Hospitals, tunnels and tall buildings feed fire pumps, smoke fans and lifts through enclosed busway that must stay live in a fire. We need a fire-rated busway joint connector: two section ends and the joint between them, for three phases, full neutral and earth, 1000 V, 50 Hz. Fitters work overhead with hand wrenches. Anyone on the floor must see that a joint is tight, and it must part and go together again.

The run's housing is 270 mm wide and 191 mm high, on hangers up to 2 m apart. Its live bars are 180 × 6 mm. A separate joint box closes on two flanges, 365 mm wide and 270 mm high, with facing sides 452 mm apart, and bolts to M12 threads in the housing sides, 364 mm apart along the run and 148 mm in height.

We are a busway maker with sheet-metal, press, copper, machining, coating and assembly shops. Outside suppliers cast, forge, mould, extrude, turn, plate and cut technical boards.

| Target | Limit |
|---|---|
| Volume | 1,200 joints a year |
| Current | 2000 A; 80 kA for 1 s, 176 kA peak |
| Temperature rise | shell 55 K, connections 70 K |
| Loss over 0.8 m | 300 W |
| Clearance / creepage | 8 / 16 mm |
| Earth conductor | one third of a phase's section, or more |
| Fire, boxed | 180 min at 950 °C |
| Ingress, boxed | IP65 |
| Room for fire packing inside the flange outline, above and below the joint | 25 mm |
| Hand force on a 350 mm wrench | 300 N |
| Load on top | 900 N |
| Mass over 0.8 m | 105 kg |
| Works cost | €1,500 |

## Design

**What the numbers ask for**

At 2000 A a 180 × 6 bar runs at 1.85 A/mm². In hot aluminium, three phases over 0.8 m lose 3 × 2000² × 3.7e-8 × 0.8 / 0.00108 = 330 W, over the limit before any contact loss. Copper loses about 196 W, so the bars are copper, tinned.

At the 176 kA peak, wide flat bars push apart with about 0.75 × μ₀I²/2w = 81 N per millimetre of run. Something has to hold that along the whole section.

**One clamped stack instead of five bolted laps**

Each bar could lap its partner and take its own bolts. A lap with head, nut and washers is about 34.5 mm high. Four of them, a thinner earth lap and six 8 mm air gaps need about 214 mm of the 220 mm that the fire packing leaves, and no spanner gets in between.

So the bar ends stay unpierced and slide into a pack. Each pair of opposite bars sits between two 3 mm copper splice plates, and six insulators separate the five slots. Everything is squeezed in series, so every contact gets the same force. The plates are 133 mm long and opposite bar tips stand 56 mm apart, which gives a 38 mm lap, 30 mm of it flat between the bevels. Beside the bolt holes a pair of plates has 2 × 3 × (184 − 50) = 804 mm², or 2.5 A/mm².

**Two bolts that show they are tight**

I want about 6 MPa on the flat laps: 2 × 180 × 30 mm² × 6 MPa = 65 kN. One M16 bolt would need 0.2 × 0.016 × 65,000 = 208 N m, nearly 600 N on the wrench. Two M12 bolts need about 80 N m each and pull about 33 kN.

Each bolt has two hexagons joined by a 7.6 mm neck. In class 10.9 steel the neck shears at about 72 to 84 N m, so the wrench force is 240 N at most. The outer head takes an orange tag with it. With the heads on top the pack would hide them from anyone below, so the bolts go in from below, with the nuts on top: a tag still hanging under the joint means that it isn't tight. The sleeves stand by their own weight in sockets in the thrust washers. A sheared head and its tag, about 40 g, can drop, so the floor below is kept clear during tightening.

Once the box is closed the sign is missed, as nothing in the model shows outside it. Whether it must is a question for the buyer; if so, a window or an outer mark has to be worked out with the box.

If the insulators settled by 0.1 mm, a bare bolt would lose about 14 kN. A 100 mm disc spring at each end, flattened by 1.1 mm, cuts that to about 1.4 kN. The bolts stand 104 mm apart, which leaves 4 mm between springs.

**Pressure plates and insulators**

The two pressure plates are one aluminium extrusion, sawn and drilled. Its T-slot holds the springs, its 40 mm mouth stops the nuts turning, and its fins shed heat. A machined steel plate would need all of this cut from solid, which the cost aim rules out.

The insulators are compression-moulded glass-polyester compound, with draft and no undercuts. They overhang the copper plates by about 26 mm all round. Collars locate the plates, and rolled mica sleeves insulate the bolts. Dimples in the splice plates hold an empty live slot open at 5.6 mm. A full slot stands clear of them, so the bars take all the force.

**Bars close together in the housing, spread in the joint**

The pack needs a 26.5 mm pitch between live slots. Carrying that pitch through the housing would leave about 35 mm for fire lining above and below. Laid face to face the conductors fit between webs 54 mm apart, and a 61 mm silicate fibre lining fits on each side. The bars are therefore cranked near the housing's end: the outer live ones by 23.25 mm, the inner by 7.75 mm and the earth bar by 34 mm. A solid stack also conducts heat better than air gaps and gives smoke no passage.

Each live bar carries 2 mm of moulded-on silicone that turns ceramic in a fire, with 1 mm mica on both faces. Silicone plugs close the throat beside the bars.

The earth bar is 3 mm thick. At its three stud holes 468 mm² remains, 43% of a phase; a 2 mm bar would have 29%. The studs pull it onto the housing through metal alone.

**Holding the bars in a short circuit**

Plain webs as stiff as a 20 × 25 mm steel bar every 120 mm would be about 14 mm thick and bring the mass to about 110 kg. Instead the webs are 2 mm sheet, backed by such bars. The clamp nearest the joint holds about 129 mm of run: 129 × 81 = 10.5 kN. Its middle sees 5.25 kN × (110 − 45) mm / 2083 mm³ = 164 MPa, 0.46 of the yield of S355. The pack holds about 322 mm, or 26 kN, against about 60 kN of bolt force at 72 N m and a nut factor of 0.2.

Distance tubes set the web spacing, so tightening cannot crush the insulation. A 6 mm steel heat spreader under the earth bar carries heat sideways to the housing.

**Housing at 1,200 a year**

Sheet parts are laser cut and folded, which needs no press tools. One inner half serves both faces of both ends, 4,800 a year. Its tongue is gripped under the pressure plates and carries the earth bond across the joint. Side channels and flanges are 2.5 mm steel, lids 2 mm, all powder coated, like the pressure plates, with the earth contacts masked.

The four end blocks hold the joint box's M12 threads. With bosses, lugs and rims on a thin wall, at 4,800 a year, they suit die casting in aluminium. Splice plates, about 12,000 a year, justify a blanking die.

Disc springs, the housing's bolts, lock nuts, studs, weld nuts, lock and spring washers and rivets are bought from catalogues.

**Order of assembly**

1. Mould the wraps on the bars; weld nuts to the inner halves.
2. Bolt spreader and earth bar to the lower half. Add clamps, tubes and edge linings, then stack mica and bars between the linings.
3. Add throat plugs, upper half and clamps; tighten to 20 N m.
4. Fit end blocks, pads, face linings, lids and side channels, then the flanges.
5. On a stand that is open below, slide springs and thrust washers into the lower pressure plate, stand the sleeves in the washers and build the pack on them. Add the upper plate with its springs and nuts, enter the bolts from below and clip on the tags.
6. On site, lay one section on its side on the floor, put the slack pack on it with the bolts level and the pressure plates held parallel, and nip up the bolts. Hang the section, put the pack in a sling, slacken the bolts, draw in the other section with a puller on each side, test the insulation and tighten.

**Check against the brief**

- Volume: met, the processes suit 1,200 a year.
- Fit: met, housing 270 × 191 mm, flanges 365 × 270 mm and 452 mm apart, M12 threads 364 and 148 mm apart.
- Short circuit: to be tested; the force sums above leave margin, and 80 kA for 1 s heats the splice plates by about (80,000 / 804)² × 0.007 = 69 K.
- Temperature rise: to be tested. I estimate 36 K on the shell and 66 K at the hottest bar in a long run. Connections inside the closed box may pass 70 K. This is the main thermal risk: the boxed pack's heat balance has to be worked out before release, and the splice plates made thicker if it fails.
- Loss: to be tested; 196 W in the bars, about 250 W with an allowance for contacts and eddy currents.
- Clearance and creepage: met, about 14 mm round the insulator between neutral and earth, and 20 mm or more.
- Earth conductor: met, 43% at the stud holes.
- Fire: to be tested. The coat is plain powder, and the steel that cools the bars also lets heat in. The heat reaching the silicone and the aluminium pressure plates must be calculated first; if it is too much, the coat or the linings change.
- Ingress: to be tested with the box. Open, the joint has no protection and must be dead.
- Packing room: met, 30 mm below the outer heads at full torque and 41 mm above the upper pressure plate.
- Hand force: met by calculation, 240 N at most; neck torque to be tested on each batch.
- Load on top: to be tested. The lid can sag 1 mm before the lining supports it. The joint's bending between hangers 2 m apart isn't shown; that sum, with the run's weight and the 900 N, is still to be done.
- Mass: met, about 95 kg.
- Cost: not costed; parts and hours have yet to be priced against €1,500. The shared inner half, the single extrusion and the folded sheet serve it.

Parting works by slackening the inner heads two turns, 3.5 mm. The springs take back 2.2 mm and 1.3 mm of play remains, too little for a plate to leave its collars. The neck and tag are then gone, so a slack joint looks tight from below. The instructions therefore call for two new bolts with tags at each refit, swapped one at a time as soon as the pack hangs slack in its sling.

Upright, the first section would have to lift the slack stack as it enters. I estimate 300 to 1,200 N, so the empty pack is fitted with its bolts level and its pressure plates held parallel. On a ladder such a push can throw a fitter, so this is done on the floor, with the section on its side, and the bolts stay nipped up until it hangs. Slackened there, the pack sits on one section by friction alone, its middle 28 mm beyond the bar tips, so it hangs in a sling whenever its bolts are slack overhead: two straps under the lower pressure plate, one on each side of the bolt heads. The other section brings 6 mm bars to slots of 5.6 mm or less and lifts part of the stack again, so two pullers draw it in, not a fitter on a ladder. They hook to eye bolts in the M12 threads of the housing sides. We are to supply the sling, the pullers and the instructions to each site; none is in the model yet, and the gear needs its loads settled before it is chosen.

design.py (build123d, millimetres) builds the pieces and their assembly, and ends with product, the parts list, where each made piece names the folder of its shop programs. Its other words: bodies: what moves as one, the first standing still; joins: how the copies of a body hold; joints: a tree, each at 0 in the pose drawn; after: joints that move first; holds_by: the pair that keeps a setting, or hand, or load; stops: copies that meet at the end of a range; order: each copy with the way it comes from, and how far; show: about six seconds of the product at work; stands: false if it is held, hung or bolted down; mounted: what a wall, door or bench holds; set: formed after fitting; comes_out: pulls right out; part_of: the larger machine; carries: the load of its use; yearly: how many are made in a year; spec: the ratings, loads, sizes and flows of such a product.

FILE: design.py
"""Fire-rated sandwich busway joint, 2000 A, 1000 V: the joint pack between two section ends, joint box off."""
from math import radians, tan

from build123d import *


# Housing. Along a section, x runs outward from the housing's end face; y and z start at its middle.
CASE_W, CASE_H, CASE_LIP = 270, 191, 30
END_X = 160  # end face, from the joint's middle
STUB = 240  # each section runs on to its next joint and is cut off here
PLATE, SHEET = 2.5, 2  # inside bend radius one thickness
FLANGE_W, FLANGE_H, FLANGE_R, FLANGE_X = 365, 270, 30, 66
FOOT_END, FOOT_W, SEAM_Y, SEAM = 118, 203, 141.5, 0.5
FLANGE_HOLE = (96, 114.5)
COVER_X, COVER_Z = 22, 74  # seats of the joint box, alike at both ends: ISO 261 M12
FLANGE_BOLT_X, FLANGE_BOLT_Z = 94, 73
WALL_BOLT_Y, WALL_BOLT_Z = 117, 21.5
LEFT_RIVET_X, RIGHT_RIVET_X, RIVET_Z = 147, 125, 72.5
LID_RIVET_X, LID_RIVET_Y, LID_HOLE = 150, 117, 5.2  # the hole is 5 once coated
M12_CLEAR, M8_CLEAR = 13, 9
WALL_BOLT_HOLE, FLANGE_BOLT_HOLE = 12, 14  # the spacing of the inner halves may be 2 off
RIVET_HOLE, RIVET_CLEAR, WELD_NUT_HOLE = 5, 6, 15  # the hole under a rivet's head takes up the bends' tolerance
CAVITY_Z, TONGUE, TONGUE_LEAD, TONGUE_ANGLE = 64, 127, 1.5, 15
LEG_Z, LID_Y, LID_LIP_Z, LID_SHOULDER = 89, 128, 45, 5
THROAT_Y, THROAT_END, WINDOW_Y, WINDOW_Z = 97, 37, 106.5, 32.5
INNER_Y, LID_Z = CASE_W / 2 - PLATE, CASE_H / 2 - PLATE

# End block and fire lining
BLOCK_L, BLOCK_H, BLOCK_BACK, BLOCK_WALL, DRAFT = 36, 180, 8.5, 3.5, 1.5
BLOCK_D = INNER_Y - WINDOW_Y
BOSS_D, RIM_L, LUG_W, LUG_R, ROOT_R, LUG_THREAD = 22, 12, 20, 9, 1, 22
PAD_W, PAD_H, PAD_T, PAD_X, PAD_Z = 22.5, 53, 8, 2, 59
PLUG_X, PLUG_T, PLUG_W = -5, 12, 16.5
LINING_T, LINING_Y, LINING_R = 61, 130, 12  # 1 clear of the lid and 0.5 of the legs
NOTCH_X, NOTCH_Y, POCKET_D, POCKET_H = (78, 158), 110, 22, 16  # room in the lining for nuts and rivet tails
SEAL_W, SEAL_L, SEAL_T = 30, CASE_W - 2 * CASE_LIP, 4

# Stack clamps: bolted down on distance tubes at 20 N m, each pair springs 6 kN onto the stack and takes 10 kN at the 176 kA peak
CLAMP_X, CLAMP_BOLT_Y, CLAMP_L, CLAMP_W, CLAMP_H = (70, 190), 110, 254, 20, 25
CLAMP_BOLTS = [(x, side * CLAMP_BOLT_Y) for x in CLAMP_X for side in (-1, 1)]
TUBE_D, TUBE_WALL, TUBE_HOLE = 16, 3, 16.5
TRENCH_W, TRENCH_D = CLAMP_W + 1, 39  # their room in the lining

# Earth bond: M8 flush-head studs, clinched into the earth bar, draw it onto the housing through metal alone
EARTH_STUDS, STUD_D, STUD_L = [(130, y) for y in (-60, 0, 60)], 8, 25

# Conductors: 1.85 A/mm2 in the bars, 2.5 in the splice plates; the earth bar has half a phase's section.
# Heat spreader, webs and clamps lead 250 W a metre to the side channels: the hottest bar rises 66 K, the shell 36 K.
BAR_W, BAR_T, EARTH_T, BAR_EDGE, BAR_R, EARTH_R = 180, 6, 3, 1, 10, 6
WRAP, WRAP_R, PLIES, PLY_LINE = 2, 1.5, 4, 0.3
MICA, SQUEEZE = 1, 0.1  # mica on both faces of every live bar; each wrap is this much thicker than its room
TIP_SHARE, TIP_ANGLE = 1 / 3, 20  # each bevel of a bar's tip takes this share of its thickness
BAR_TIP, WRAP_TIP, MICA_TIP, BAR_KINK, EARTH_KINK = -132, -70, -4, -8, 3
STACK_Z, SLOT_PITCH, EARTH_SLOT = 4.5, 26.5, -53.5
STACK_W, STACK_PITCH = BAR_W + 2 * WRAP, BAR_T + 2 * WRAP + MICA
LEVELS = (-1.5, -0.5, 0.5, 1.5)  # N, L3, L2, L1
BAR_Z = [STACK_Z + k * STACK_PITCH for k in LEVELS]
SLOT_Z = [STACK_Z + k * SLOT_PITCH for k in LEVELS]
MICA_Z = [BAR_Z[0] - BAR_T / 2 - WRAP - MICA + i * STACK_PITCH for i in range(len(LEVELS) + 1)]
WEB_Z = MICA_Z[-1] + MICA
EARTH_Z = MICA_Z[0] - EARTH_T / 2
SPREADER_T = WEB_Z + MICA_Z[0] - EARTH_T
TUBE_L = 2 * WEB_Z - SPREADER_T
OUTER_CRANK = (BAR_KINK, SLOT_Z[3] - BAR_Z[3], 40)  # first bend, rise, angle
INNER_CRANK = (BAR_KINK, SLOT_Z[2] - BAR_Z[2], 10)
EARTH_CRANK = (EARTH_KINK, EARTH_Z - EARTH_SLOT, 50)

# Joint pack: clearance 13 and creepage 20 at least
INSULATOR_L, INSULATOR_W, INSULATOR_R, BEVEL_W, BEVEL = 184, 236, 3, 16, 1
GROOVE_X, GROOVE_W, RECESS, EARTH_BEVEL = 70.5, 4, 2, 3  # the narrow earth slot has a deeper bevel above it
COLLAR_D, COLLAR_GAP = 24, 1  # facing collars all but meet, so that no plate can leave them in the slack pack
SET_BACK = 0.4  # an empty slot closes by this much at most, and a full one puts all the force on its bars
RIDGE_X, RIDGE_W, RIDGE_H = END_X - TONGUE, 6, SHEET - SET_BACK
DIMPLE_Y, DIMPLE_L, DIMPLE_W, DIMPLE_R, DIMPLE_H = 78, 20, 6, 2, (BAR_T - SET_BACK) / 2
LEAD_IN, LEAD_ANGLE, WING_LEAD, WING_RAMP = 1.5, 30, 2, 8  # bevels on the splice plates and outer insulators, and under the wings
NOSE_L, NOSE_W, NOSE_H = 6, 110, 5  # a nose carries each outer insulator's bevel on to 4.5 deep
SPLICE_L, SPLICE_W, SPLICE_T, SPLICE_R, SPLICE_HOLE = 133, 184, 3, 3, 25
BOLTS = [(0, -52), (0, 52)]
SLEEVE_D, SLEEVE_BORE, SLEEVE_L, SLEEVE_HOLE = 16, 12.5, 150, 17  # mica tube, too short ever to take the bolt's force
SLOTS = [(EARTH_SLOT, EARTH_T), *[(z, BAR_T) for z in SLOT_Z]]
SLOT_KINDS = [None, "earth", "live", "live", "live", "live", None]
SPLICE_Z = [z + side * (t + SPLICE_T) / 2 for z, t in SLOTS for side in (-1, 1)]
INSULATOR_Z = [-CAVITY_Z, *[z + SPLICE_T / 2 for z in SPLICE_Z[1::2]]]
INSULATOR_T = [top - z for z, top in zip(INSULATOR_Z, [*[z - SPLICE_T / 2 for z in SPLICE_Z[::2]], CAVITY_Z])]
PARTING_Z = [max(thick / 2, NOSE_H) for thick in INSULATOR_T]
WING_X, WING_T, FOOT_X, BASE_T = 154, 3, 102, 8.5
FIN_X, FIN_PITCH, FINS, FIN_T, FIN_H = 72, 8, 4, 3, 18
POST_X, POST_H, ARM_H, LIP_W, LIP_H = 65, 23, 25.5, 5.5, 27.5
MOUTH_X, MOUTH_H, SLOT_X, SLOT_H = 20, 21, 54, 18
RIB_W, RIB_H, PROFILE_R = 3, 1.5, 0.5
DISC_D, DISC_BORE, DISC_T, DISC_H = 100, 51, 6, 7.1  # DIN 2093 A100: 8.2 high when free, 34 kN as fitted
SEAT_D, SEAT_T, SEAT_BORE, SPIGOT_D = 56, 2.8, 13.5, 50  # seat and free spring slide into the T-slot together
BOLT_D, BOLT_PITCH, BOLT_L, BOLT_THREAD, HEAD_AF = 12, 1.75, 177, 30, 27
HEAD_R, BOLT_POINT = 0.6, 1.5
INNER_HEAD, OUTER_HEAD, NECK_D, NECK_L = 10, 7, 7.6, 3.2  # class 10.9: the neck shears at 80 N m
NUT_D, NUT_H, NUT_AF, NUT_CHAMFER, NUT_FLOAT = 45, 9.5, 39, 1.5, 1.9
SOCKET_D, SOCKET_H = 16.5, 2  # the sleeve stands in the thrust washer and keeps it in line with the bolt hole
SLACK = 720  # two turns free the springs and leave 1.3 of play in the pack
TAG_D, TAG_T, TAG_SLIT = 44, 3, 5
PRESSURE_Z = CAVITY_Z + SHEET
DISC_Z = PRESSURE_Z + BASE_T
SEAT_Z = DISC_Z + DISC_H
HEAD_Z = SEAT_Z + SEAT_T
SPIGOT_Z = SEAT_Z - DISC_T
SLEEVE_PLAY = 2 * SPIGOT_Z + SOCKET_H - SLEEVE_L

# Standard parts
WASHER_T, EARTH_WASHER_T, LOCK_WASHER_T, LOCK_NUT_AF, LOCK_NUT_H = 1.6, 2, 2.5, 13, 8
WELD_NUT_AF, WELD_NUT_H, PILOT_D, PILOT_H = 19, 10, 14.8, 1.25

UP = (Align.CENTER, Align.CENTER, Align.MIN)
DOWN = (Align.CENTER, Align.CENTER, Align.MAX)


def pair(u, v):
    return [(u, -v), (u, v)]


def slab(length, width, thick):
    with BuildPart() as piece:
        Box(length, width, thick, align=UP)
    return piece.part


def ring(outside, bore, length):
    with BuildPart() as piece:
        Cylinder(outside / 2, length, align=UP)
        Hole(bore / 2)
    return piece.part


def bent(plane, points, thick, wide, radius=None, edge=0, plies=0):
    """A strip bent along its middle line; plies show as lines along its edges."""
    with BuildPart() as strip:
        with BuildLine(plane) as path:
            FilletPolyline(points, radius=radius or 1.5 * thick)
        start, second = (plane.from_local_coords(p) for p in points[:2])
        with BuildSketch(Plane(start, x_dir=plane.z_dir, z_dir=second - start)) as section:
            Rectangle(wide, thick)
            if edge:
                fillet(section.vertices(), edge)
            if plies:
                with GridLocations(wide, thick / plies, 2, plies - 1):
                    RegularPolygon(PLY_LINE, 4, mode=Mode.SUBTRACT)
        sweep(path=path.wire())
    return strip.part


def crank(kink, rise, angle, tip):
    return [(STUB, 0), (kink, 0), (kink - rise / tan(radians(angle)), rise), (tip, rise)]


def lead_in(x, z, depth, angle):
    """The wedge that a bevel takes off the upper edge, at x and z, of an end that faces -x."""
    with BuildPart() as wedge:
        with BuildSketch(Plane.XZ):
            Polygon((x, z - depth), (x + 2 * depth / tan(radians(angle)), z + depth), (x, z + depth), align=None)
        extrude(amount=CASE_W, both=True)
    return wedge.part


def make_bar(shape, thick=BAR_T, radius=BAR_R):
    rise = shape[1]
    wedge = lead_in(BAR_TIP, rise + thick / 2, TIP_SHARE * thick, TIP_ANGLE)
    wedges = [wedge, wedge.mirror(Plane.XY.offset(rise))]
    with BuildPart() as bar:
        add(bent(Plane.XZ, crank(*shape, BAR_TIP), thick, BAR_W, radius, BAR_EDGE))
        add(wedges, mode=Mode.SUBTRACT)
    return bar.part


def make_earth_bar():
    with BuildPart() as bar:
        add(make_bar(EARTH_CRANK, EARTH_T, EARTH_R))
        with Locations(EARTH_STUDS):
            Hole(STUD_D / 2)
    return bar.part


def make_wrap(shape):
    with BuildPart() as wrap:
        add(bent(Plane.XZ, crank(*shape, WRAP_TIP), BAR_T + 2 * WRAP + SQUEEZE, STACK_W, BAR_R, WRAP_R, PLIES))
        add(make_bar(shape), mode=Mode.SUBTRACT)
    return wrap.part


def make_barrier():
    return slab(STUB - MICA_TIP, STACK_W, MICA)


def between_webs(inner, gap):
    """The plan of the room between the webs, from y = inner outward: behind the throat plug and round the end block."""
    start, step, neck, side = PLUG_X + PLUG_T, BLOCK_L + LINING_R, WINDOW_Y - gap, INNER_Y - gap
    with BuildSketch() as plan:
        Polygon((start, inner), (STUB, inner), (STUB, side), (step, side), (step, neck), (start, neck), align=None)
        fillet(plan.vertices().sort_by_distance((step, neck))[0], LINING_R)
    return plan.sketch


def make_heat_spreader():
    with BuildPart() as plate:
        with BuildSketch():
            add(between_webs(0, SEAM))
            mirror(about=Plane.XZ)
        extrude(amount=SPREADER_T)
        with Locations(CLAMP_BOLTS + EARTH_STUDS):
            Hole(M8_CLEAR / 2)
    return plate.part


def make_inner_half():
    """Web on the bar stack, two legs with rivet holes for either end, the end wall, and the bevelled tongue that the pack grips."""
    web, tongue, wall, leg = WEB_Z + SHEET / 2, CAVITY_Z + SHEET / 2, -SHEET / 2, INNER_Y - SHEET / 2
    with BuildPart() as half:
        add(bent(Plane.YZ.offset((THROAT_END + STUB) / 2), [(-leg, LEG_Z), (-leg, web), (leg, web), (leg, LEG_Z)], SHEET, STUB - THROAT_END))
        add(bent(Plane.XZ, [(THROAT_END, web), (wall, web), (wall, WINDOW_Z)], SHEET, 2 * THROAT_Y))
        add(bent(Plane.XZ, [(wall, WINDOW_Z), (wall, tongue), (-TONGUE, tongue)], SHEET, CASE_W))
        add(lead_in(-TONGUE, PRESSURE_Z, TONGUE_LEAD, TONGUE_ANGLE), mode=Mode.SUBTRACT)
        with BuildSketch(Plane.YZ):
            with Locations((WINDOW_Y, SEAM)):
                Rectangle(CASE_W / 2 - WINDOW_Y, WINDOW_Z - SEAM, align=Align.MIN)
            with Locations((WALL_BOLT_Y, WALL_BOLT_Z)):
                Circle(WALL_BOLT_HOLE / 2, mode=Mode.SUBTRACT)
            mirror(about=Plane.YZ)
        extrude(amount=-SHEET)
        with BuildSketch(Plane.XZ):
            with Locations((FLANGE_BOLT_X, FLANGE_BOLT_Z)):
                Circle(WELD_NUT_HOLE / 2)
            with Locations((LEFT_RIVET_X, RIVET_Z), (RIGHT_RIVET_X, RIVET_Z)):
                Circle(RIVET_HOLE / 2)
        extrude(amount=CASE_W, both=True, mode=Mode.SUBTRACT)
        with Locations(CLAMP_BOLTS + EARTH_STUDS):
            Hole(M8_CLEAR / 2)
    return half.part


def make_distance_tube():  # sets the spacing of the inner halves and the squeeze of the wraps
    return ring(TUBE_D, TUBE_D - 2 * TUBE_WALL, TUBE_L)


def make_stack_clamp():
    with BuildPart() as clamp:
        Box(CLAMP_W, CLAMP_L, CLAMP_H, align=UP)
        with Locations(pair(0, CLAMP_BOLT_Y)):
            Hole(M8_CLEAR / 2)
    return clamp.part


def make_side_channel(rivet_x):
    web, lip, top = (PLATE - CASE_W) / 2, CASE_LIP - CASE_W / 2, (CASE_H - PLATE) / 2
    with BuildPart() as channel:
        add(bent(Plane.YZ.offset(STUB / 2), [(lip, -top), (web, -top), (web, top), (lip, top)], PLATE, STUB))
        with BuildSketch(Plane.XZ):
            with Locations(pair(COVER_X, COVER_Z)):
                Circle(M12_CLEAR / 2)
            with Locations(pair(FLANGE_BOLT_X, FLANGE_BOLT_Z)):
                Circle(FLANGE_BOLT_HOLE / 2)
            with Locations(pair(rivet_x, RIVET_Z)):
                Circle(RIVET_CLEAR / 2)
        extrude(amount=CASE_W, mode=Mode.SUBTRACT)
        with Locations((FLANGE_BOLT_X, -LID_RIVET_Y), (LID_RIVET_X, -LID_RIVET_Y)):
            Hole(RIVET_CLEAR / 2)
    return channel.part


def make_lid():
    top = LID_Z - SHEET / 2
    with BuildPart() as lid:
        add(bent(Plane.XZ, [(STUB, top), (SHEET / 2, top), (SHEET / 2, LID_LIP_Z)], SHEET, 2 * THROAT_Y))
        with Locations(((LID_SHOULDER + STUB) / 2, 0, top)):
            Box(STUB - LID_SHOULDER, 2 * LID_Y, SHEET)
        with Locations(pair(FLANGE_BOLT_X, LID_RIVET_Y) + pair(LID_RIVET_X, LID_RIVET_Y)):
            Hole(LID_HOLE / 2)
    return lid.part


def make_flange_angle():
    foot, face = -(CASE_W + PLATE) / 2, FLANGE_X + PLATE / 2
    with BuildPart() as angle:
        add(bent(Plane.XY, [(FOOT_END, foot), (face, foot), (face, -SEAM_Y)], PLATE, FOOT_W))
        with BuildSketch(Plane.YZ.offset(FLANGE_X)) as blade:
            with Locations((-SEAM_Y, 0)):
                Rectangle(FLANGE_W / 2 - SEAM_Y, FLANGE_H, align=(Align.MAX, Align.CENTER))
            fillet(blade.vertices().group_by(Axis.X)[0], FLANGE_R)
        extrude(amount=PLATE)
        with BuildSketch(Plane.XZ), Locations(pair(FLANGE_BOLT_X, FLANGE_BOLT_Z)):
            Circle(FLANGE_BOLT_HOLE / 2)
        extrude(amount=CASE_W, mode=Mode.SUBTRACT)
    return angle.part


def make_flange_plate(hand):
    foot, face, shoulder = (CASE_H + PLATE) / 2, FLANGE_X + PLATE / 2, FOOT_W / 2 + SEAM
    with BuildPart() as plate:
        add(bent(Plane.XZ, [(FOOT_END, foot), (face, foot), (face, shoulder)], PLATE, CASE_W))  # riveted foot
        with Locations(pair(FLANGE_BOLT_X, LID_RIVET_Y)):
            Hole(RIVET_CLEAR / 2)
        with BuildSketch(Plane.YZ.offset(FLANGE_X)):
            with Locations((0, shoulder)):
                Rectangle(2 * (SEAM_Y - SEAM), FLANGE_H / 2 - shoulder, align=(Align.CENTER, Align.MIN))
            with Locations((hand * FLANGE_HOLE[0], FLANGE_HOLE[1])):
                Circle(M12_CLEAR / 2, mode=Mode.SUBTRACT)
        extrude(amount=PLATE)
    return plate.part


def make_block_casting():
    """A web with lugs for the end wall's bolts, bosses for the joint box's, and a rim beside each corner pad."""
    with BuildPart() as block:
        with BuildSketch(Plane.YZ) as section:
            with GridLocations(2 * WALL_BOLT_Z, 0, 2, 1):
                Trapezoid(LUG_W, LUG_W, 90 - DRAFT, align=(Align.CENTER, Align.MIN))
            fillet(section.vertices().group_by(Axis.Y)[-1], LUG_R)
            Rectangle(BLOCK_H, BLOCK_WALL, align=(Align.CENTER, Align.MIN))
            fillet(section.vertices().group_by(Axis.Y)[1].sort_by(Axis.X)[1:-1], ROOT_R)
        extrude(amount=BLOCK_L)
        with BuildSketch():
            Rectangle(2 * BLOCK_L, BLOCK_H)
        extrude(amount=BLOCK_D, taper=DRAFT, mode=Mode.INTERSECT)
        for depth in (BLOCK_D, -BLOCK_BACK):
            with BuildSketch(), Locations(pair(0, (BLOCK_H - BLOCK_WALL) / 2)):
                Rectangle(2 * RIM_L, BLOCK_WALL)
            extrude(amount=depth, taper=DRAFT)
        split(bisect_by=Plane.YZ)
        roots = block.edges().filter_by(Axis.X).filter_by_position(Axis.Z, BLOCK_WALL / 2, 2 * BLOCK_WALL).sort_by(Axis.Y)
        fillet(roots.filter_by(lambda edge: edge.length < 2 * RIM_L and edge.center().X < RIM_L), ROOT_R)
        with BuildSketch(), Locations(pair(COVER_X, COVER_Z)):
            Circle(BOSS_D / 2)
        extrude(amount=BLOCK_D, taper=DRAFT)
        fillet(block.edges().filter_by(GeomType.CIRCLE).filter_by_position(Axis.Z, BLOCK_WALL / 2, 2 * BLOCK_WALL), ROOT_R)
    return block.part


def make_end_block():
    with BuildPart() as block:
        add(make_block_casting())
        with Locations(pair(COVER_X, COVER_Z)):
            Hole(12 / 2)
        with Locations(Plane.ZY), Locations(pair(WALL_BOLT_Y - WINDOW_Y, WALL_BOLT_Z)):
            CounterBoreHole(8.5 / 2, 10 / 2, LUG_THREAD)
    return block.part


def make_corner_pad():
    return slab(PAD_W, PAD_H, PAD_T)


def make_flange_seal():  # squeezed to 2.5 between lid and flange
    return slab(SEAL_W, SEAL_L, SEAL_T)


def make_throat_plug():  # squeezed to 14.5 between the bars and the end block
    with BuildPart() as plug:
        with BuildSketch():
            Rectangle(WINDOW_Y - THROAT_Y, 2 * WINDOW_Z, align=(Align.MIN, Align.CENTER))
            Rectangle(PLUG_W, 2 * WEB_Z, align=(Align.MIN, Align.CENTER))
        extrude(amount=PLUG_T)
    return plug.part


def make_face_lining():
    """Fills the room over a web from leg to leg, with trenches for the clamps and closed pockets for nuts and rivets."""
    start, (near, far) = 2 * SHEET, NOTCH_X
    with BuildPart() as board:
        with BuildSketch() as plan:
            Polygon((start, 0), (STUB, 0), (STUB, LINING_Y), (far, LINING_Y), (far, NOTCH_Y), (near, NOTCH_Y), (near, LINING_Y),
                    (THROAT_END, LINING_Y), (THROAT_END, THROAT_Y), (start, THROAT_Y), align=None)
            fillet([plan.vertices().sort_by_distance(at)[0] for at in ((far, NOTCH_Y), (near, NOTCH_Y), (THROAT_END, THROAT_Y))], LINING_R)
            mirror(about=Plane.XZ)
        extrude(amount=LINING_T)
        with BuildSketch(Plane.YZ), Locations((-LINING_Y, LINING_T), (LINING_Y, LINING_T)):
            RegularPolygon(SHEET, 4)  # chamfers clear the bends of the legs
        extrude(amount=STUB, mode=Mode.SUBTRACT)
        with Locations([(x, 0, LINING_T) for x in CLAMP_X]):
            Box(TRENCH_W, CASE_W, TRENCH_D, align=DOWN, mode=Mode.SUBTRACT)
        with Locations([(*at, LINING_T) for at in EARTH_STUDS]):
            Hole(POCKET_D / 2, POCKET_H)
    return board.part


def make_edge_lining():  # threaded on the distance tubes, the two guide the bars as they are stacked
    with BuildPart() as board:
        with BuildSketch():
            add(between_webs(STACK_W / 2, 0))
        extrude(amount=TUBE_L)
        with Locations([(x, CLAMP_BOLT_Y) for x in CLAMP_X]):
            Hole(TUBE_HOLE / 2)
    return board.part


def make_insulator(level):
    """Each face that carries a splice plate has a lead-in bevel and two collars; live faces have creepage grooves, earth faces a recess."""
    thick, parting, slots = INSULATOR_T[level], PARTING_Z[level], SLOT_KINDS[level:level + 2]
    with BuildPart() as plate:
        for side, half, slot in zip((-1, 1), (parting, thick - parting), slots):
            middle = Plane((0, 0, parting), x_dir=(1, 0, 0), z_dir=(0, 0, side))
            height = half + (RECESS if slot == "earth" else 0)
            bevel = EARTH_BEVEL if (side, slot) == (-1, "earth") else BEVEL
            face, rim = middle.offset(height), height - (bevel if slot else 0)
            with BuildSketch(middle):
                RectangleRounded(INSULATOR_L, INSULATOR_W, INSULATOR_R)
            extrude(amount=rim, taper=DRAFT)
            if slot:
                with BuildSketch(face, mode=Mode.PRIVATE) as land:
                    RectangleRounded(INSULATOR_L - 2 * BEVEL_W, INSULATOR_W - 2 * BEVEL_W, INSULATOR_R)
                top = plate.faces().sort_by(Axis((0, 0, 0), face.z_dir))[-1]
                loft([top, land.sketch.face()], ruled=True)
            if None in slots:
                with BuildSketch(middle):
                    RectangleRounded(INSULATOR_L + 2 * NOSE_L, NOSE_W, INSULATOR_R)
                extrude(amount=rim, taper=DRAFT)
            if slot:
                with BuildSketch(face):
                    if slot == "earth":
                        RectangleRounded(SPLICE_L + 1, SPLICE_W + 1, SPLICE_R)
                    else:
                        with GridLocations(2 * GROOVE_X, 0, 2, 1):
                            SlotOverall(SPLICE_W + 2 * GROOVE_W, GROOVE_W, rotation=90)
                extrude(amount=-RECESS, mode=Mode.SUBTRACT)
                with BuildSketch(middle.offset(half)), Locations(BOLTS):
                    Circle(COLLAR_D / 2)
                extrude(amount=SPLICE_T + ((EARTH_T if slot == "earth" else BAR_T) - COLLAR_GAP) / 2, taper=DRAFT)
            else:  # bevels lead the tongues in; ridges stop them at the joint's length and keep the slack pressure plate level
                with BuildSketch(face), GridLocations(2 * RIDGE_X - RIDGE_W, 0, 2, 1):
                    Rectangle(RIDGE_W, SPLICE_W)
                extrude(amount=RIDGE_H, taper=DRAFT)
                ramp = 2 * LEAD_IN + NOSE_L
                with BuildSketch(Plane.XZ.shift_origin(face.origin)), GridLocations(INSULATOR_L + 2 * NOSE_L, 0, 2, 1):
                    Polygon((-ramp, 0), (0, -ramp / 2), (ramp, 0), (0, ramp / 2))
                extrude(amount=INSULATOR_W, both=True, mode=Mode.SUBTRACT)
            with BuildSketch(middle), Locations(BOLTS):
                Circle(SLEEVE_HOLE / 2)
            extrude(amount=half + SPLICE_T + BAR_T, taper=-DRAFT, mode=Mode.SUBTRACT)
    return plate.part


def make_earth_plate():
    """The lowest splice plate is flat: the dimples of the one above keep the thin earth slot open."""
    wedge = lead_in(-SPLICE_L / 2, SPLICE_T / 2, LEAD_IN, LEAD_ANGLE)
    wedges = [wedge, wedge.mirror(Plane.YZ)]
    with BuildPart() as plate:
        with BuildSketch():
            RectangleRounded(SPLICE_L, SPLICE_W, SPLICE_R)
        extrude(amount=SPLICE_T / 2, both=True)
        add(wedges, mode=Mode.SUBTRACT)
        with Locations(BOLTS):
            Hole(SPLICE_HOLE / 2)
    return plate.part


def make_splice_plate():
    """Two plates stand dimple on dimple between the bar tips, and keep their empty slot open."""
    with BuildPart() as plate:
        add(make_earth_plate())
        for z, mode in ((SPLICE_T / 2, Mode.ADD), (-SPLICE_T / 2, Mode.SUBTRACT)):
            with BuildSketch(Plane.XY.offset(z)), Locations(pair(0, DIMPLE_Y)):
                RectangleRounded(DIMPLE_L + 2 * DIMPLE_H, DIMPLE_W + 2 * DIMPLE_H, DIMPLE_R + DIMPLE_H)
            extrude(amount=DIMPLE_H, taper=45, mode=mode)
    return plate.part


def make_pressure_plate():
    """Finned extrusion; its T-slot holds the disc springs, and the slot's mouth keeps the nuts from turning."""
    last_fin = FIN_X + (FINS - 1) * FIN_PITCH + FIN_T / 2
    with BuildPart() as plate:
        with BuildSketch(Plane.XZ) as section:
            Polygon((0, 0), (WING_X - WING_RAMP, 0), (WING_X, WING_LEAD), (WING_X, WING_T), (FOOT_X, WING_T), (last_fin, BASE_T),
                    (0, BASE_T), align=None)
            Polygon((POST_X, 0), (POST_X, POST_H), (MOUTH_X + LIP_W, ARM_H), (MOUTH_X + LIP_W, LIP_H), (MOUTH_X, LIP_H),
                    (MOUTH_X, MOUTH_H), (SLOT_X, SLOT_H), (SLOT_X, 0), align=None)
            with Locations([(FIN_X + i * FIN_PITCH, FIN_H / 2) for i in range(FINS)]):
                Rectangle(FIN_T, FIN_H)
            mirror(about=Plane.YZ)
            with Locations((MOUTH_X + RIB_W / 2, 0)):
                Rectangle(RIB_W, 2 * RIB_H)
            fillet(section.vertices(), PROFILE_R)
        extrude(amount=CASE_W / 2, both=True)
        with Locations(BOLTS):
            Hole(SLEEVE_HOLE / 2)
    return plate.part


def make_bolt_sleeve():
    return ring(SLEEVE_D, SLEEVE_BORE, SLEEVE_L)


def make_disc_spring():
    with BuildPart() as disc:
        with BuildSketch(Plane.XZ):
            Polygon((DISC_BORE / 2, DISC_H - DISC_T), (DISC_D / 2, 0), (DISC_D / 2, DISC_T), (DISC_BORE / 2, DISC_H), align=None)
        revolve()
    return disc.part


def make_spring_seat(bore):
    """A flange that the T-slot retains, with a spigot that centres the disc spring."""
    with BuildPart() as seat:
        Cylinder(SEAT_D / 2, SEAT_T, align=UP)
        Cylinder(SPIGOT_D / 2, DISC_T, align=DOWN)
        Hole(bore / 2)
    return seat.part


def make_thrust_washer():
    with BuildPart() as washer:
        add(make_spring_seat(SEAT_BORE))
        with Locations((0, 0, -DISC_T)):
            Cylinder(SOCKET_D / 2, SOCKET_H, align=UP, mode=Mode.SUBTRACT)
    return washer.part


def hexagon(flats, height):
    """A hexagon, chamfered at 30 degrees on top."""
    with BuildPart() as head:
        with BuildSketch():
            RegularPolygon(flats / 2, 6, major_radius=False)
        extrude(amount=height)
        with BuildSketch(Plane.XZ):
            Polygon((0, 0), (flats / 2 - 0.5 + height / tan(radians(30)), 0), (flats / 2 - 0.5, height), (0, height), align=None)
        revolve(mode=Mode.INTERSECT)
    return head.part


def make_joint_bolt():
    with BuildPart() as bolt:
        Cylinder(BOLT_D / 2, BOLT_L, align=DOWN)
        chamfer(bolt.edges().sort_by(Axis.Z)[0], BOLT_POINT)
        add(hexagon(HEAD_AF, INNER_HEAD + NECK_L + OUTER_HEAD))
        fillet(bolt.edges().filter_by(GeomType.CIRCLE).filter_by_position(Axis.Z, -HEAD_R, HEAD_R), HEAD_R)
        with Locations((0, 0, INNER_HEAD)):
            add(ring(2 * HEAD_AF, NECK_D, NECK_L), mode=Mode.SUBTRACT)
    return bolt.part


def make_joint_nut():
    with BuildPart() as nut:
        add([make_spring_seat(BOLT_D), ring(NUT_D, BOLT_D, NUT_H)])
        chamfer(nut.faces().sort_by(Axis.Z)[-1].outer_wire().edges(), NUT_CHAMFER)
        with Locations((0, 0, SEAT_T)), GridLocations(NUT_AF + SEAT_D, 0, 2, 1):
            Box(SEAT_D, SEAT_D, NUT_H, align=UP, mode=Mode.SUBTRACT)  # flats between the lips of the T-slot
    return nut.part


def make_torque_tag():
    with BuildPart() as tag:
        add(ring(TAG_D, NECK_D, TAG_T))
        Box(TAG_SLIT, TAG_D, TAG_T, align=(Align.CENTER, Align.MAX, Align.MIN), mode=Mode.SUBTRACT)
    return tag.part


def make_hex_bolt(d, length, flats, height):
    with BuildPart() as bolt:
        Cylinder(d / 2, length, align=DOWN)
        add(hexagon(flats, height))
        with Locations((0, 0, height)):
            Hole(flats / 2 - 1.2, 0.6)  # indented head
    return bolt.part


def make_earth_stud():  # its flush head lies in the copper
    with BuildPart() as stud:
        Cylinder(STUD_D / 2, STUD_L, align=UP)
    return stud.part


def make_weld_nut():
    with BuildPart() as nut:
        add(hexagon(WELD_NUT_AF, WELD_NUT_H))
        Cylinder(PILOT_D / 2, PILOT_H, align=DOWN)
        Hole(12 / 2)
    return nut.part


def make_lock_nut():
    with BuildPart() as nut:
        add(hexagon(LOCK_NUT_AF, LOCK_NUT_H))
        Hole(8 / 2)
    return nut.part


def make_rivet(length, grip):
    """Closed-end blind rivet 4.8, as set."""
    with BuildPart() as rivet:
        with BuildSketch(Plane.XZ):
            with BuildLine():
                Polyline((1.4, 1.8), (1.4, -grip), (0, -grip), (0, 1.5 - length), (2.4, 1.5 - length), (3.5, -grip - 1.5), (3.5, -grip),
                         (2.4, -grip), (2.4, 0), (4.9, 0))
                RadiusArc((1.4, 1.8), (4.9, 0), 8)
            make_face()
        revolve()
    return rivet.part


if __name__ == "__main__":
    middle, over = Pos(0, 0, FLANGE_H / 2), Rot(180, 0, 0)
    ends = [middle * Rot(0, 0, turn) * Pos(END_X, 0, 0) for turn in (180, 0)]  # left, right
    sides = [end * flip for end in ends for flip in (Pos(), over)]
    pack = [middle, middle * over]
    across, outward, quarter = Plane.YZ.location, Rot(90, 0, 0), Rot(0, 0, 90)
    outer_bars = [end * place for end in ends for place in (Pos(0, 0, BAR_Z[0]) * over, Pos(0, 0, BAR_Z[3]))]
    inner_bars = [end * place for end in ends for place in (Pos(0, 0, BAR_Z[1]) * over, Pos(0, 0, BAR_Z[2]))]
    wall_bolts = [side * Pos(-SHEET, y, z) * across * over for side in sides for y, z in pair(-WALL_BOLT_Y, WALL_BOLT_Z)]
    flange_bolts = [side * Pos(x, -CASE_W / 2, z) * outward for side in sides for x, z in pair(FLANGE_BOLT_X, FLANGE_BOLT_Z)]
    side_rivets = [side * Pos(x, -CASE_W / 2, z) * outward for side, at in zip(sides, 2 * [LEFT_RIVET_X] + 2 * [RIGHT_RIVET_X]) for x, z in pair(at, RIVET_Z)]
    clamp_bolts = [end * Pos(*at) for end in ends for at in CLAMP_BOLTS]
    earth_studs = [end * Pos(*at) * over for end in ends for at in EARTH_STUDS]
    clamp_top = Pos(0, 0, WEB_Z + SHEET + CLAMP_H)
    top_rivets = [side * Pos(x, y, CASE_H / 2) for side in sides for x, y in pair(0, LID_RIVET_Y)]

    def copies(piece, places, at=Pos()):
        return [place * at * piece for place in places]

    assembly = Compound(children=[
        *copies(make_pressure_plate(), pack, Pos(0, 0, PRESSURE_Z)),  # Pressure plate
        middle * Pos(0, 0, INSULATOR_Z[0]) * make_insulator(0),  # Bottom insulator-1
        middle * Pos(0, 0, INSULATOR_Z[1]) * make_insulator(1),  # Earth insulator-1
        *copies(make_insulator(2), [middle * Pos(0, 0, z) for z in INSULATOR_Z[2:5]]),  # Phase insulator
        middle * Pos(0, 0, INSULATOR_Z[5]) * make_insulator(5),  # Top insulator-1
        middle * Pos(0, 0, SPLICE_Z[0]) * make_earth_plate(),  # Earth plate-1
        *copies(make_splice_plate(), [middle * Pos(0, 0, z) * Rot(180 * i, 0, 0) for i, z in enumerate(SPLICE_Z) if i]),  # Splice plate
        *copies(make_bolt_sleeve(), [middle * Pos(*at, -SPIGOT_Z - SOCKET_H) for at in BOLTS]),  # Bolt sleeve
        *copies(make_disc_spring(), [half * Pos(*at, DISC_Z) for half in pack for at in BOLTS]),  # Disc spring
        *copies(make_thrust_washer(), [middle * Pos(*at, -SEAT_Z) for at in BOLTS], over),  # Thrust washer
        *copies(make_joint_bolt(), [middle * Pos(*at, -HEAD_Z) for at in BOLTS], over * quarter),  # Joint bolt
        *copies(make_joint_nut(), [middle * Pos(*at, SEAT_Z) for at in BOLTS]),  # Joint nut
        *copies(make_torque_tag(), [middle * Pos(*at, -HEAD_Z - INNER_HEAD) for at in BOLTS], over),  # Torque tag
        *copies(make_bar(OUTER_CRANK), outer_bars),  # Outer bar
        *copies(make_bar(INNER_CRANK), inner_bars),  # Inner bar
        *copies(make_wrap(OUTER_CRANK), outer_bars),  # Outer wrap
        *copies(make_wrap(INNER_CRANK), inner_bars),  # Inner wrap
        *copies(make_earth_bar(), ends, Pos(0, 0, EARTH_Z) * over),  # Earth bar
        *copies(make_barrier(), [end * Pos((STUB + MICA_TIP) / 2, 0, z) for end in ends for z in MICA_Z]),  # Phase barrier
        *copies(make_heat_spreader(), ends, Pos(0, 0, -WEB_Z)),  # Heat spreader
        *copies(make_inner_half(), sides),  # Inner half
        *copies(make_distance_tube(), clamp_bolts, Pos(0, 0, WEB_Z - TUBE_L)),  # Distance tube
        *copies(make_stack_clamp(), [side * Pos(x, 0, WEB_Z + SHEET) for side in sides for x in CLAMP_X]),  # Stack clamp
        *copies(make_side_channel(LEFT_RIVET_X), sides[:2]),  # Left side channel
        *copies(make_side_channel(RIGHT_RIVET_X), sides[2:]),  # Right side channel
        *copies(make_lid(), sides),  # Lid
        *copies(make_flange_angle(), sides),  # Flange angle
        *copies(make_flange_plate(1), ends),  # Upper flange
        *copies(make_flange_plate(-1), ends, over),  # Lower flange
        *copies(make_flange_seal(), sides, Pos(FLANGE_BOLT_X, 0, LID_Z + (PLATE - SEAL_T) / 2)),  # Flange seal
        *copies(make_end_block(), sides, Pos(0, -WINDOW_Y, 0) * outward),  # End block
        *copies(make_corner_pad(), [side * Pos(PAD_X, y, z) for side in sides for y, z in pair(PAD_W / 2 - INNER_Y, PAD_Z)], across),  # Corner pad
        *copies(make_throat_plug(), sides, Pos(PLUG_X, -WINDOW_Y, 0) * across),  # Throat plug
        *copies(make_face_lining(), sides, Pos(0, 0, WEB_Z + SHEET + LINING_T) * over),  # Face lining
        *copies(make_edge_lining(), [Pos(0, 0, SPREADER_T / 2) * side for side in sides], Pos(0, 0, TUBE_L / 2) * over),  # Edge lining
        *copies(make_hex_bolt(8, 120, 13, 5.3), clamp_bolts, over * clamp_top),  # Clamp bolt
        *copies(make_lock_nut(), clamp_bolts, clamp_top),  # Clamp nut
        *copies(make_earth_stud(), earth_studs, Pos(0, 0, -MICA_Z[0])),  # Earth stud
        *copies(ring(18, 8.4, EARTH_WASHER_T), earth_studs, Pos(0, 0, WEB_Z + SHEET)),  # Earth washer
        *copies(make_lock_nut(), earth_studs, Pos(0, 0, WEB_Z + SHEET + EARTH_WASHER_T)),  # Earth nut
        *copies(ring(20, 10.25, WASHER_T), wall_bolts),  # Wall washer
        *copies(make_hex_bolt(10, 20, 16, 6.4), wall_bolts, Pos(0, 0, WASHER_T) * quarter),  # Wall bolt
        *copies(make_weld_nut(), flange_bolts, Pos(0, 0, -PLATE - SHEET) * over),  # Weld nut
        *copies(ring(21.1, 12.2, LOCK_WASHER_T), flange_bolts, Pos(0, 0, PLATE)),  # Lock washer
        *copies(make_hex_bolt(12, 25, 18, 7.5), flange_bolts, Pos(0, 0, PLATE + LOCK_WASHER_T) * quarter),  # Flange bolt
        *copies(make_rivet(9.5, PLATE + SHEET), side_rivets),  # Side rivet
        *copies(make_rivet(9.5, PLATE + SHEET), top_rivets, Pos(LID_RIVET_X, 0, 0)),  # Lid rivet
        *copies(make_rivet(16, 2 * PLATE + SHEET), top_rivets, Pos(FLANGE_BOLT_X, 0, PLATE)),  # Flange rivet
    ])


ABOVE, BELOW, FRONT, BACK = [0, 0, 1], [0, 0, -1], [0, -1, 0], [0, 1, 0]


def put(names, way=ABOVE, travel=200):
    return {"put": names, "from": way, "travel": travel}


def section_end(n, hand):
    """Joins, steps and copies of the left (0) or right (1) section end."""
    def of(piece, count):
        return [f"{piece}-{n * count + i + 1}" for i in range(count)]

    out = 2 * n - 1
    halves, channels = of("Inner half", 2), [f"{hand} side channel-{i}" for i in (1, 2)]
    bars, wraps = ([of(f"Outer {piece}", 2)[0], *of(f"Inner {piece}", 2), of(f"Outer {piece}", 2)[1]] for piece in ("bar", "wrap"))
    (earth,), barriers = of("Earth bar", 1), of("Phase barrier", 5)
    layers = [earth, *[name for two in zip(barriers, [*wraps, halves[0]]) for name in two]]
    weld_nuts = of("Weld nut", 4)[1:3], of("Weld nut", 4)[::3]
    faces, edges = (ABOVE, BELOW), ([0, -out, 0], [0, out, 0])

    # Seals and plugs are bedded in silicone adhesive, pads and face linings in fire cement; the nuts are projection welded.
    joins = [[wrap, bar, "overmould"] for wrap, bar in zip(wraps, bars)]
    joins += [[a, b, "glue"] for a, b in zip(layers, layers[1:])]  # laid up in wet sealant, which the clamps squeeze out
    joins += [[stud, earth, "press"] for stud in of("Earth stud", 3)]
    joins += [[board, half, "glue"] for board, half in zip(of("Face lining", 2), halves)]
    joins += [[seal, lid, "glue"] for seal, lid in zip(of("Flange seal", 2), of("Lid", 2))]
    joins += [[plug, halves[1], "glue"] for plug in of("Throat plug", 2)]
    joins += [[pad, of("End block", 2)[i // 2], "glue"] for i, pad in enumerate(of("Corner pad", 4))]
    joins += [[nut, half, "weld"] for half, nuts in zip(halves, weld_nuts) for nut in nuts]

    # The wraps are injection moulded round their bars
    steps = [{"group": bar, "steps": [{"put": [bar]}, {"put": [wrap], "in_place": "poured"}]} for bar, wrap in zip(bars, wraps)]
    for half, nuts in zip(halves, weld_nuts):
        steps += [{"group": half, "steps": [{"put": [half]}, put(nuts[:1], edges[1], 30), put(nuts[1:], edges[0], 30)]}]
    steps += [{"group": earth, "steps": [{"put": [earth]}, put(of("Earth stud", 3))]}]
    steps += [{"put": ["@" + halves[1]]}, put(of("Heat spreader", 1)), put(["@" + earth])]
    steps += [put(names, BELOW) for names in (of("Earth washer", 3), of("Earth nut", 3), of("Stack clamp", 4)[2:], of("Clamp bolt", 4))]
    steps += [put(of("Distance tube", 4)), put(of("Edge lining", 2))]
    steps += [put([name]) for barrier, bar in zip(barriers, bars) for name in (barrier, "@" + bar)]
    steps += [put(names) for names in (barriers[-1:], of("Throat plug", 2), ["@" + halves[0]], of("Stack clamp", 4)[:2], of("Clamp nut", 4))]
    for i, edge in enumerate(edges):
        steps += [put([of("End block", 2)[i]], edge), put(of("Corner pad", 4)[2 * i:2 * i + 2], edge)]
    steps += [put(of(piece, 4), [-out, 0, 0]) for piece in ("Wall washer", "Wall bolt")]
    steps += [put([name], face) for piece in ("Face lining", "Lid", "Flange seal") for name, face in zip(of(piece, 2), faces)]
    # The housing's seams, bolt threads and flange corners take silicone sealant, which is not drawn
    steps += [put([name], edge) for name, edge in zip(channels, edges)]
    steps += [put(of("Upper flange", 1)), put(of("Lower flange", 1), BELOW)]
    for piece, count, ways in (("Side rivet", 2, edges), ("Lid rivet", 2, faces), ("Flange angle", 1, edges),
                               ("Lock washer", 2, edges), ("Flange bolt", 2, edges), ("Flange rivet", 2, faces)):
        steps += [put(of(piece, 2 * count)[:count], ways[0]), put(of(piece, 2 * count)[count:], ways[1])]
    names = [name for step in steps for s in step.get("steps", [step]) for name in s["put"] if name[0] != "@"]
    return joins, {"group": hand, "steps": steps}, names


def thread(male, start, end, d=BOLT_D, pitch=BOLT_PITCH):
    return [{"male": male, "d": d, "pitch": pitch, "from": [0, 0, start], "to": [0, 0, end]}]


def made(material, finish, *names, **more):
    return {name: {"folder": name.lower().replace(" ", "_"), "material": material, "finish": finish, **more} for name in names}


RED, YELLOW_ZINC = "#c4503a paint", "#b5ac84 zinc"
(left_joins, left_steps, _), (right_joins, right_steps, right_copies) = section_end(0, "Left"), section_end(1, "Right")
insulators = ["Bottom insulator-1", "Earth insulator-1", "Phase insulator-1", "Phase insulator-2", "Phase insulator-3", "Top insulator-1"]
plates = ["Earth plate-1", *[f"Splice plate-{i}" for i in range(1, len(SPLICE_Z))]]
pack_steps = [
    *[{"group": seat, "steps": [{"put": [f"Disc spring-{i}"]}, put([seat], way)]}
      for i, seat, way in ((1, "Joint nut-1", ABOVE), (2, "Joint nut-2", ABOVE), (4, "Thrust washer-1", BELOW), (3, "Thrust washer-2", BELOW))],
    {"put": ["Pressure plate-2"]}, put(["@Thrust washer-1"], FRONT), put(["@Thrust washer-2"], BACK),
    put(["Bolt sleeve-1", "Bolt sleeve-2"]), put(insulators[:1]),
    *[put([name]) for slot in zip(plates[::2], plates[1::2], insulators[1:]) for name in slot],
    put(["Pressure plate-1"]), put(["@Joint nut-1"], FRONT), put(["@Joint nut-2"], BACK), put(["Joint bolt-1", "Joint bolt-2"], BELOW),
    put(["Torque tag-1"], FRONT, 30), put(["Torque tag-2"], FRONT, 30)]
bolts = list(zip((1, 2), ("front bolt", "rear bolt"), BOLTS))

product = {
    "name": "Fire-rated busway joint, 2000 A",
    "yearly": 1200,
    "part_of": "busway run",
    "stands": False,
    "mounted": [f"{hand} side channel-{i}" for hand in ("Left", "Right") for i in (1, 2)],  # on hangers
    "pieces": {
        **made("aluminium 6061-T6", RED, "Pressure plate"),
        **made("BMC", "white plastic", "Bottom insulator", "Earth insulator", "Phase insulator", "Top insulator"),
        **made("copper ETP", "copper", "Splice plate", "Earth plate", "Earth bar"),  # tinned on their contact faces
        **made("copper ETP", "tin", "Outer bar", "Inner bar"),
        **made("silicone HTV", "#55575a plastic", "Outer wrap", "Inner wrap"),
        **made("insulation winding", "#26221e plastic", "Bolt sleeve"),  # rolled mica paper
        **made("mica sheet", "#26221e plastic", "Phase barrier"),
        **made("bolt steel 23MnB4", YELLOW_ZINC, "Joint bolt", threads=thread(True, -BOLT_L, BOLT_THREAD - BOLT_L)),
        **made("alloy steel 42CrMo4", YELLOW_ZINC, "Joint nut", threads=thread(False, -DISC_T, NUT_H)),
        **made("alloy steel 42CrMo4", YELLOW_ZINC, "Thrust washer"),
        **made("TPU", "#e8781e plastic", "Torque tag"),
        **made("mild steel S235", "zinc steel", "Inner half", "Heat spreader", "Distance tube"),
        **made("mild steel S235", RED, "Left side channel", "Right side channel", "Lid", "Flange angle", "Upper flange", "Lower flange"),
        **made("structural steel S355", "zinc steel", "Stack clamp"),
        **made("aluminium A380", "aluminium", "End block"),
        **made("ceramic fibre board", "#c2b8b4 felt", "Corner pad", "Face lining", "Edge lining"),
        **made("silicone", "black rubber", "Throat plug"),
        **made("foam", "black rubber", "Flange seal"),  # closed-cell silicone sponge
        "Disc spring": {"bought": "DIN 2093 disc spring A100", "material": "spring steel", "finish": YELLOW_ZINC, "grams": 274},
        "Clamp bolt": {"bought": "ISO4017 M8x120"},
        **{name: {"bought": "ISO 7042 all-metal lock nut M8", "material": "bolt steel 23MnB4", "finish": "zinc steel", "grams": 6,
                  "threads": thread(False, 0, LOCK_NUT_H, 8, 1.25)} for name in ("Clamp nut", "Earth nut")},
        "Earth stud": {"bought": "STUD M8x25"},
        "Earth washer": {"bought": "DIN 6796 conical spring washer M8", "material": "spring steel", "finish": "zinc steel", "grams": 3},
        "Wall washer": {"bought": "NF E 25-511 serrated conical lock washer Z10", "material": "spring steel", "finish": "zinc steel", "grams": 3},
        "Wall bolt": {"bought": "ISO4017 M10x20"},
        "Flange bolt": {"bought": "ISO4017 M12x25"},
        "Lock washer": {"bought": "DIN 127 lock washer M12", "material": "spring steel", "finish": "zinc steel", "grams": 4},
        "Weld nut": {"bought": "DIN 929 weld nut M12", "material": "mild steel S235", "finish": "zinc steel", "grams": 14,
                     "threads": thread(False, 0, WELD_NUT_H)},
        **{name: {"bought": f"ISO 15976 closed-end blind rivet 4.8x{length}", "material": "cold-heading steel C10C", "finish": "zinc steel",
                  "grams": 2, "set": True} for name, length in (("Side rivet", 9.5), ("Lid rivet", 9.5), ("Flange rivet", 16))},
    },
    "bodies": {"frame": [], "right section": right_copies, **{name: [f"Joint bolt-{i}", f"Torque tag-{i}"] for i, name, _ in bolts},
               **{f"nut {i}": [f"Joint nut-{i}"] for i in (1, 2)}, **{f"sleeve {i}": [f"Bolt sleeve-{i}"] for i in (1, 2)}},
    "joins": [*left_joins, *right_joins, *[[f"Torque tag-{i}", f"Joint bolt-{i}", "snap"] for i in (1, 2)]],
    "joints": [
        # A slackened nut floats between its spring and the lips of the T-slot; its own weight returns it to the spring
        *[{"name": f"nut {i}", "type": "slide", "on": "frame", "moves": f"nut {i}", "at": [*at, FLANGE_H / 2 + SEAT_Z], "axis": ABOVE,
           "range": [0, NUT_FLOAT], "after": {name: SLACK}, "holds_by": "load"} for i, name, at in bolts],
        *[{"name": name, "type": "screw", "on": f"nut {i}", "moves": name, "at": [*at, FLANGE_H / 2 + SEAT_Z], "axis": BELOW,
           "pitch": BOLT_PITCH, "range": [0, 3960], "comes_out": True} for i, name, at in bolts],
        # A sleeve has end play under the nut; nothing holds it, and its own weight returns it to the thrust washer
        *[{"name": f"sleeve {i}", "type": "slide", "on": "frame", "moves": f"sleeve {i}", "at": [*at, FLANGE_H / 2], "axis": ABOVE,
           "range": [0, SLEEVE_PLAY], "holds_by": "load"} for i, _, at in bolts],
        {"name": "draw", "type": "slide", "on": "frame", "moves": "right section", "at": [END_X, 0, FLANGE_H / 2], "axis": [1, 0, 0],
         "range": [0, 140], "comes_out": True, "after": {"front bolt": SLACK, "rear bolt": SLACK}, "holds_by": [plates[-1], "Outer bar-4"]}],
    "stops": [*[{"joint": f"nut {i}", "at": at, "between": [f"Joint nut-{i}", other]}
                for i in (1, 2) for at, other in ((0, f"Disc spring-{i}"), (NUT_FLOAT, "Pressure plate-1"))],
              *[{"joint": f"sleeve {i}", "at": at, "between": [f"Bolt sleeve-{i}", f"{other}-{i}"]}
                for i in (1, 2) for at, other in ((0, "Thrust washer"), (SLEEVE_PLAY, "Joint nut"))],
              {"joint": "draw", "at": 0, "between": ["Inner half-3", "Top insulator-1"]}],
    "carries": [{"on": [top], "newtons": 900} for top in ("Lid-1", "Pressure plate-1", "Lid-3")],  # the heavy mechanical load of IEC 61439-6
    # The pack goes on slack, its slots held open by dimples and ridges, and is tightened last.
    "order": [left_steps, right_steps, {"group": "pack", "steps": pack_steps}, {"put": ["@Left"]}, put(["@pack"], [1, 0, 0]), put(["@Right"], [1, 0, 0])],
    "show": [{"move": {"front bolt": SLACK, "rear bolt": SLACK}, "seconds": 1}, {"move": {"draw": 140}, "seconds": 1.5},
             {"move": {"draw": 0}, "seconds": 1.5}, {"move": {"front bolt": 0, "rear bolt": 0}, "seconds": 2}],
    # Open as drawn; IP65 and the fire rating need the joint box and its felt.
    "spec": {"volts": 1000, "amps": 2000, "hz": 50, "ka": 80, "watts_lost": 250, "cooling": "AN", "ip": 0, "grams": 95000,
             "size": [2 * (END_X + STUB), FLANGE_W, FLANGE_H],
             "loads": [{"joint": name, "newton_metres": 80} for _, name, _ in bolts],
             "mates": [*[[f"End block-{i}", "M12"] for i in (1, 2, 3, 4)], *[[f"Upper flange-{i}", "joint box 270x365"] for i in (1, 2)],
                       *[[f"Outer bar-{i}", f"busway bar {BAR_W}x{BAR_T}"] for i in (2, 4)]]},
}
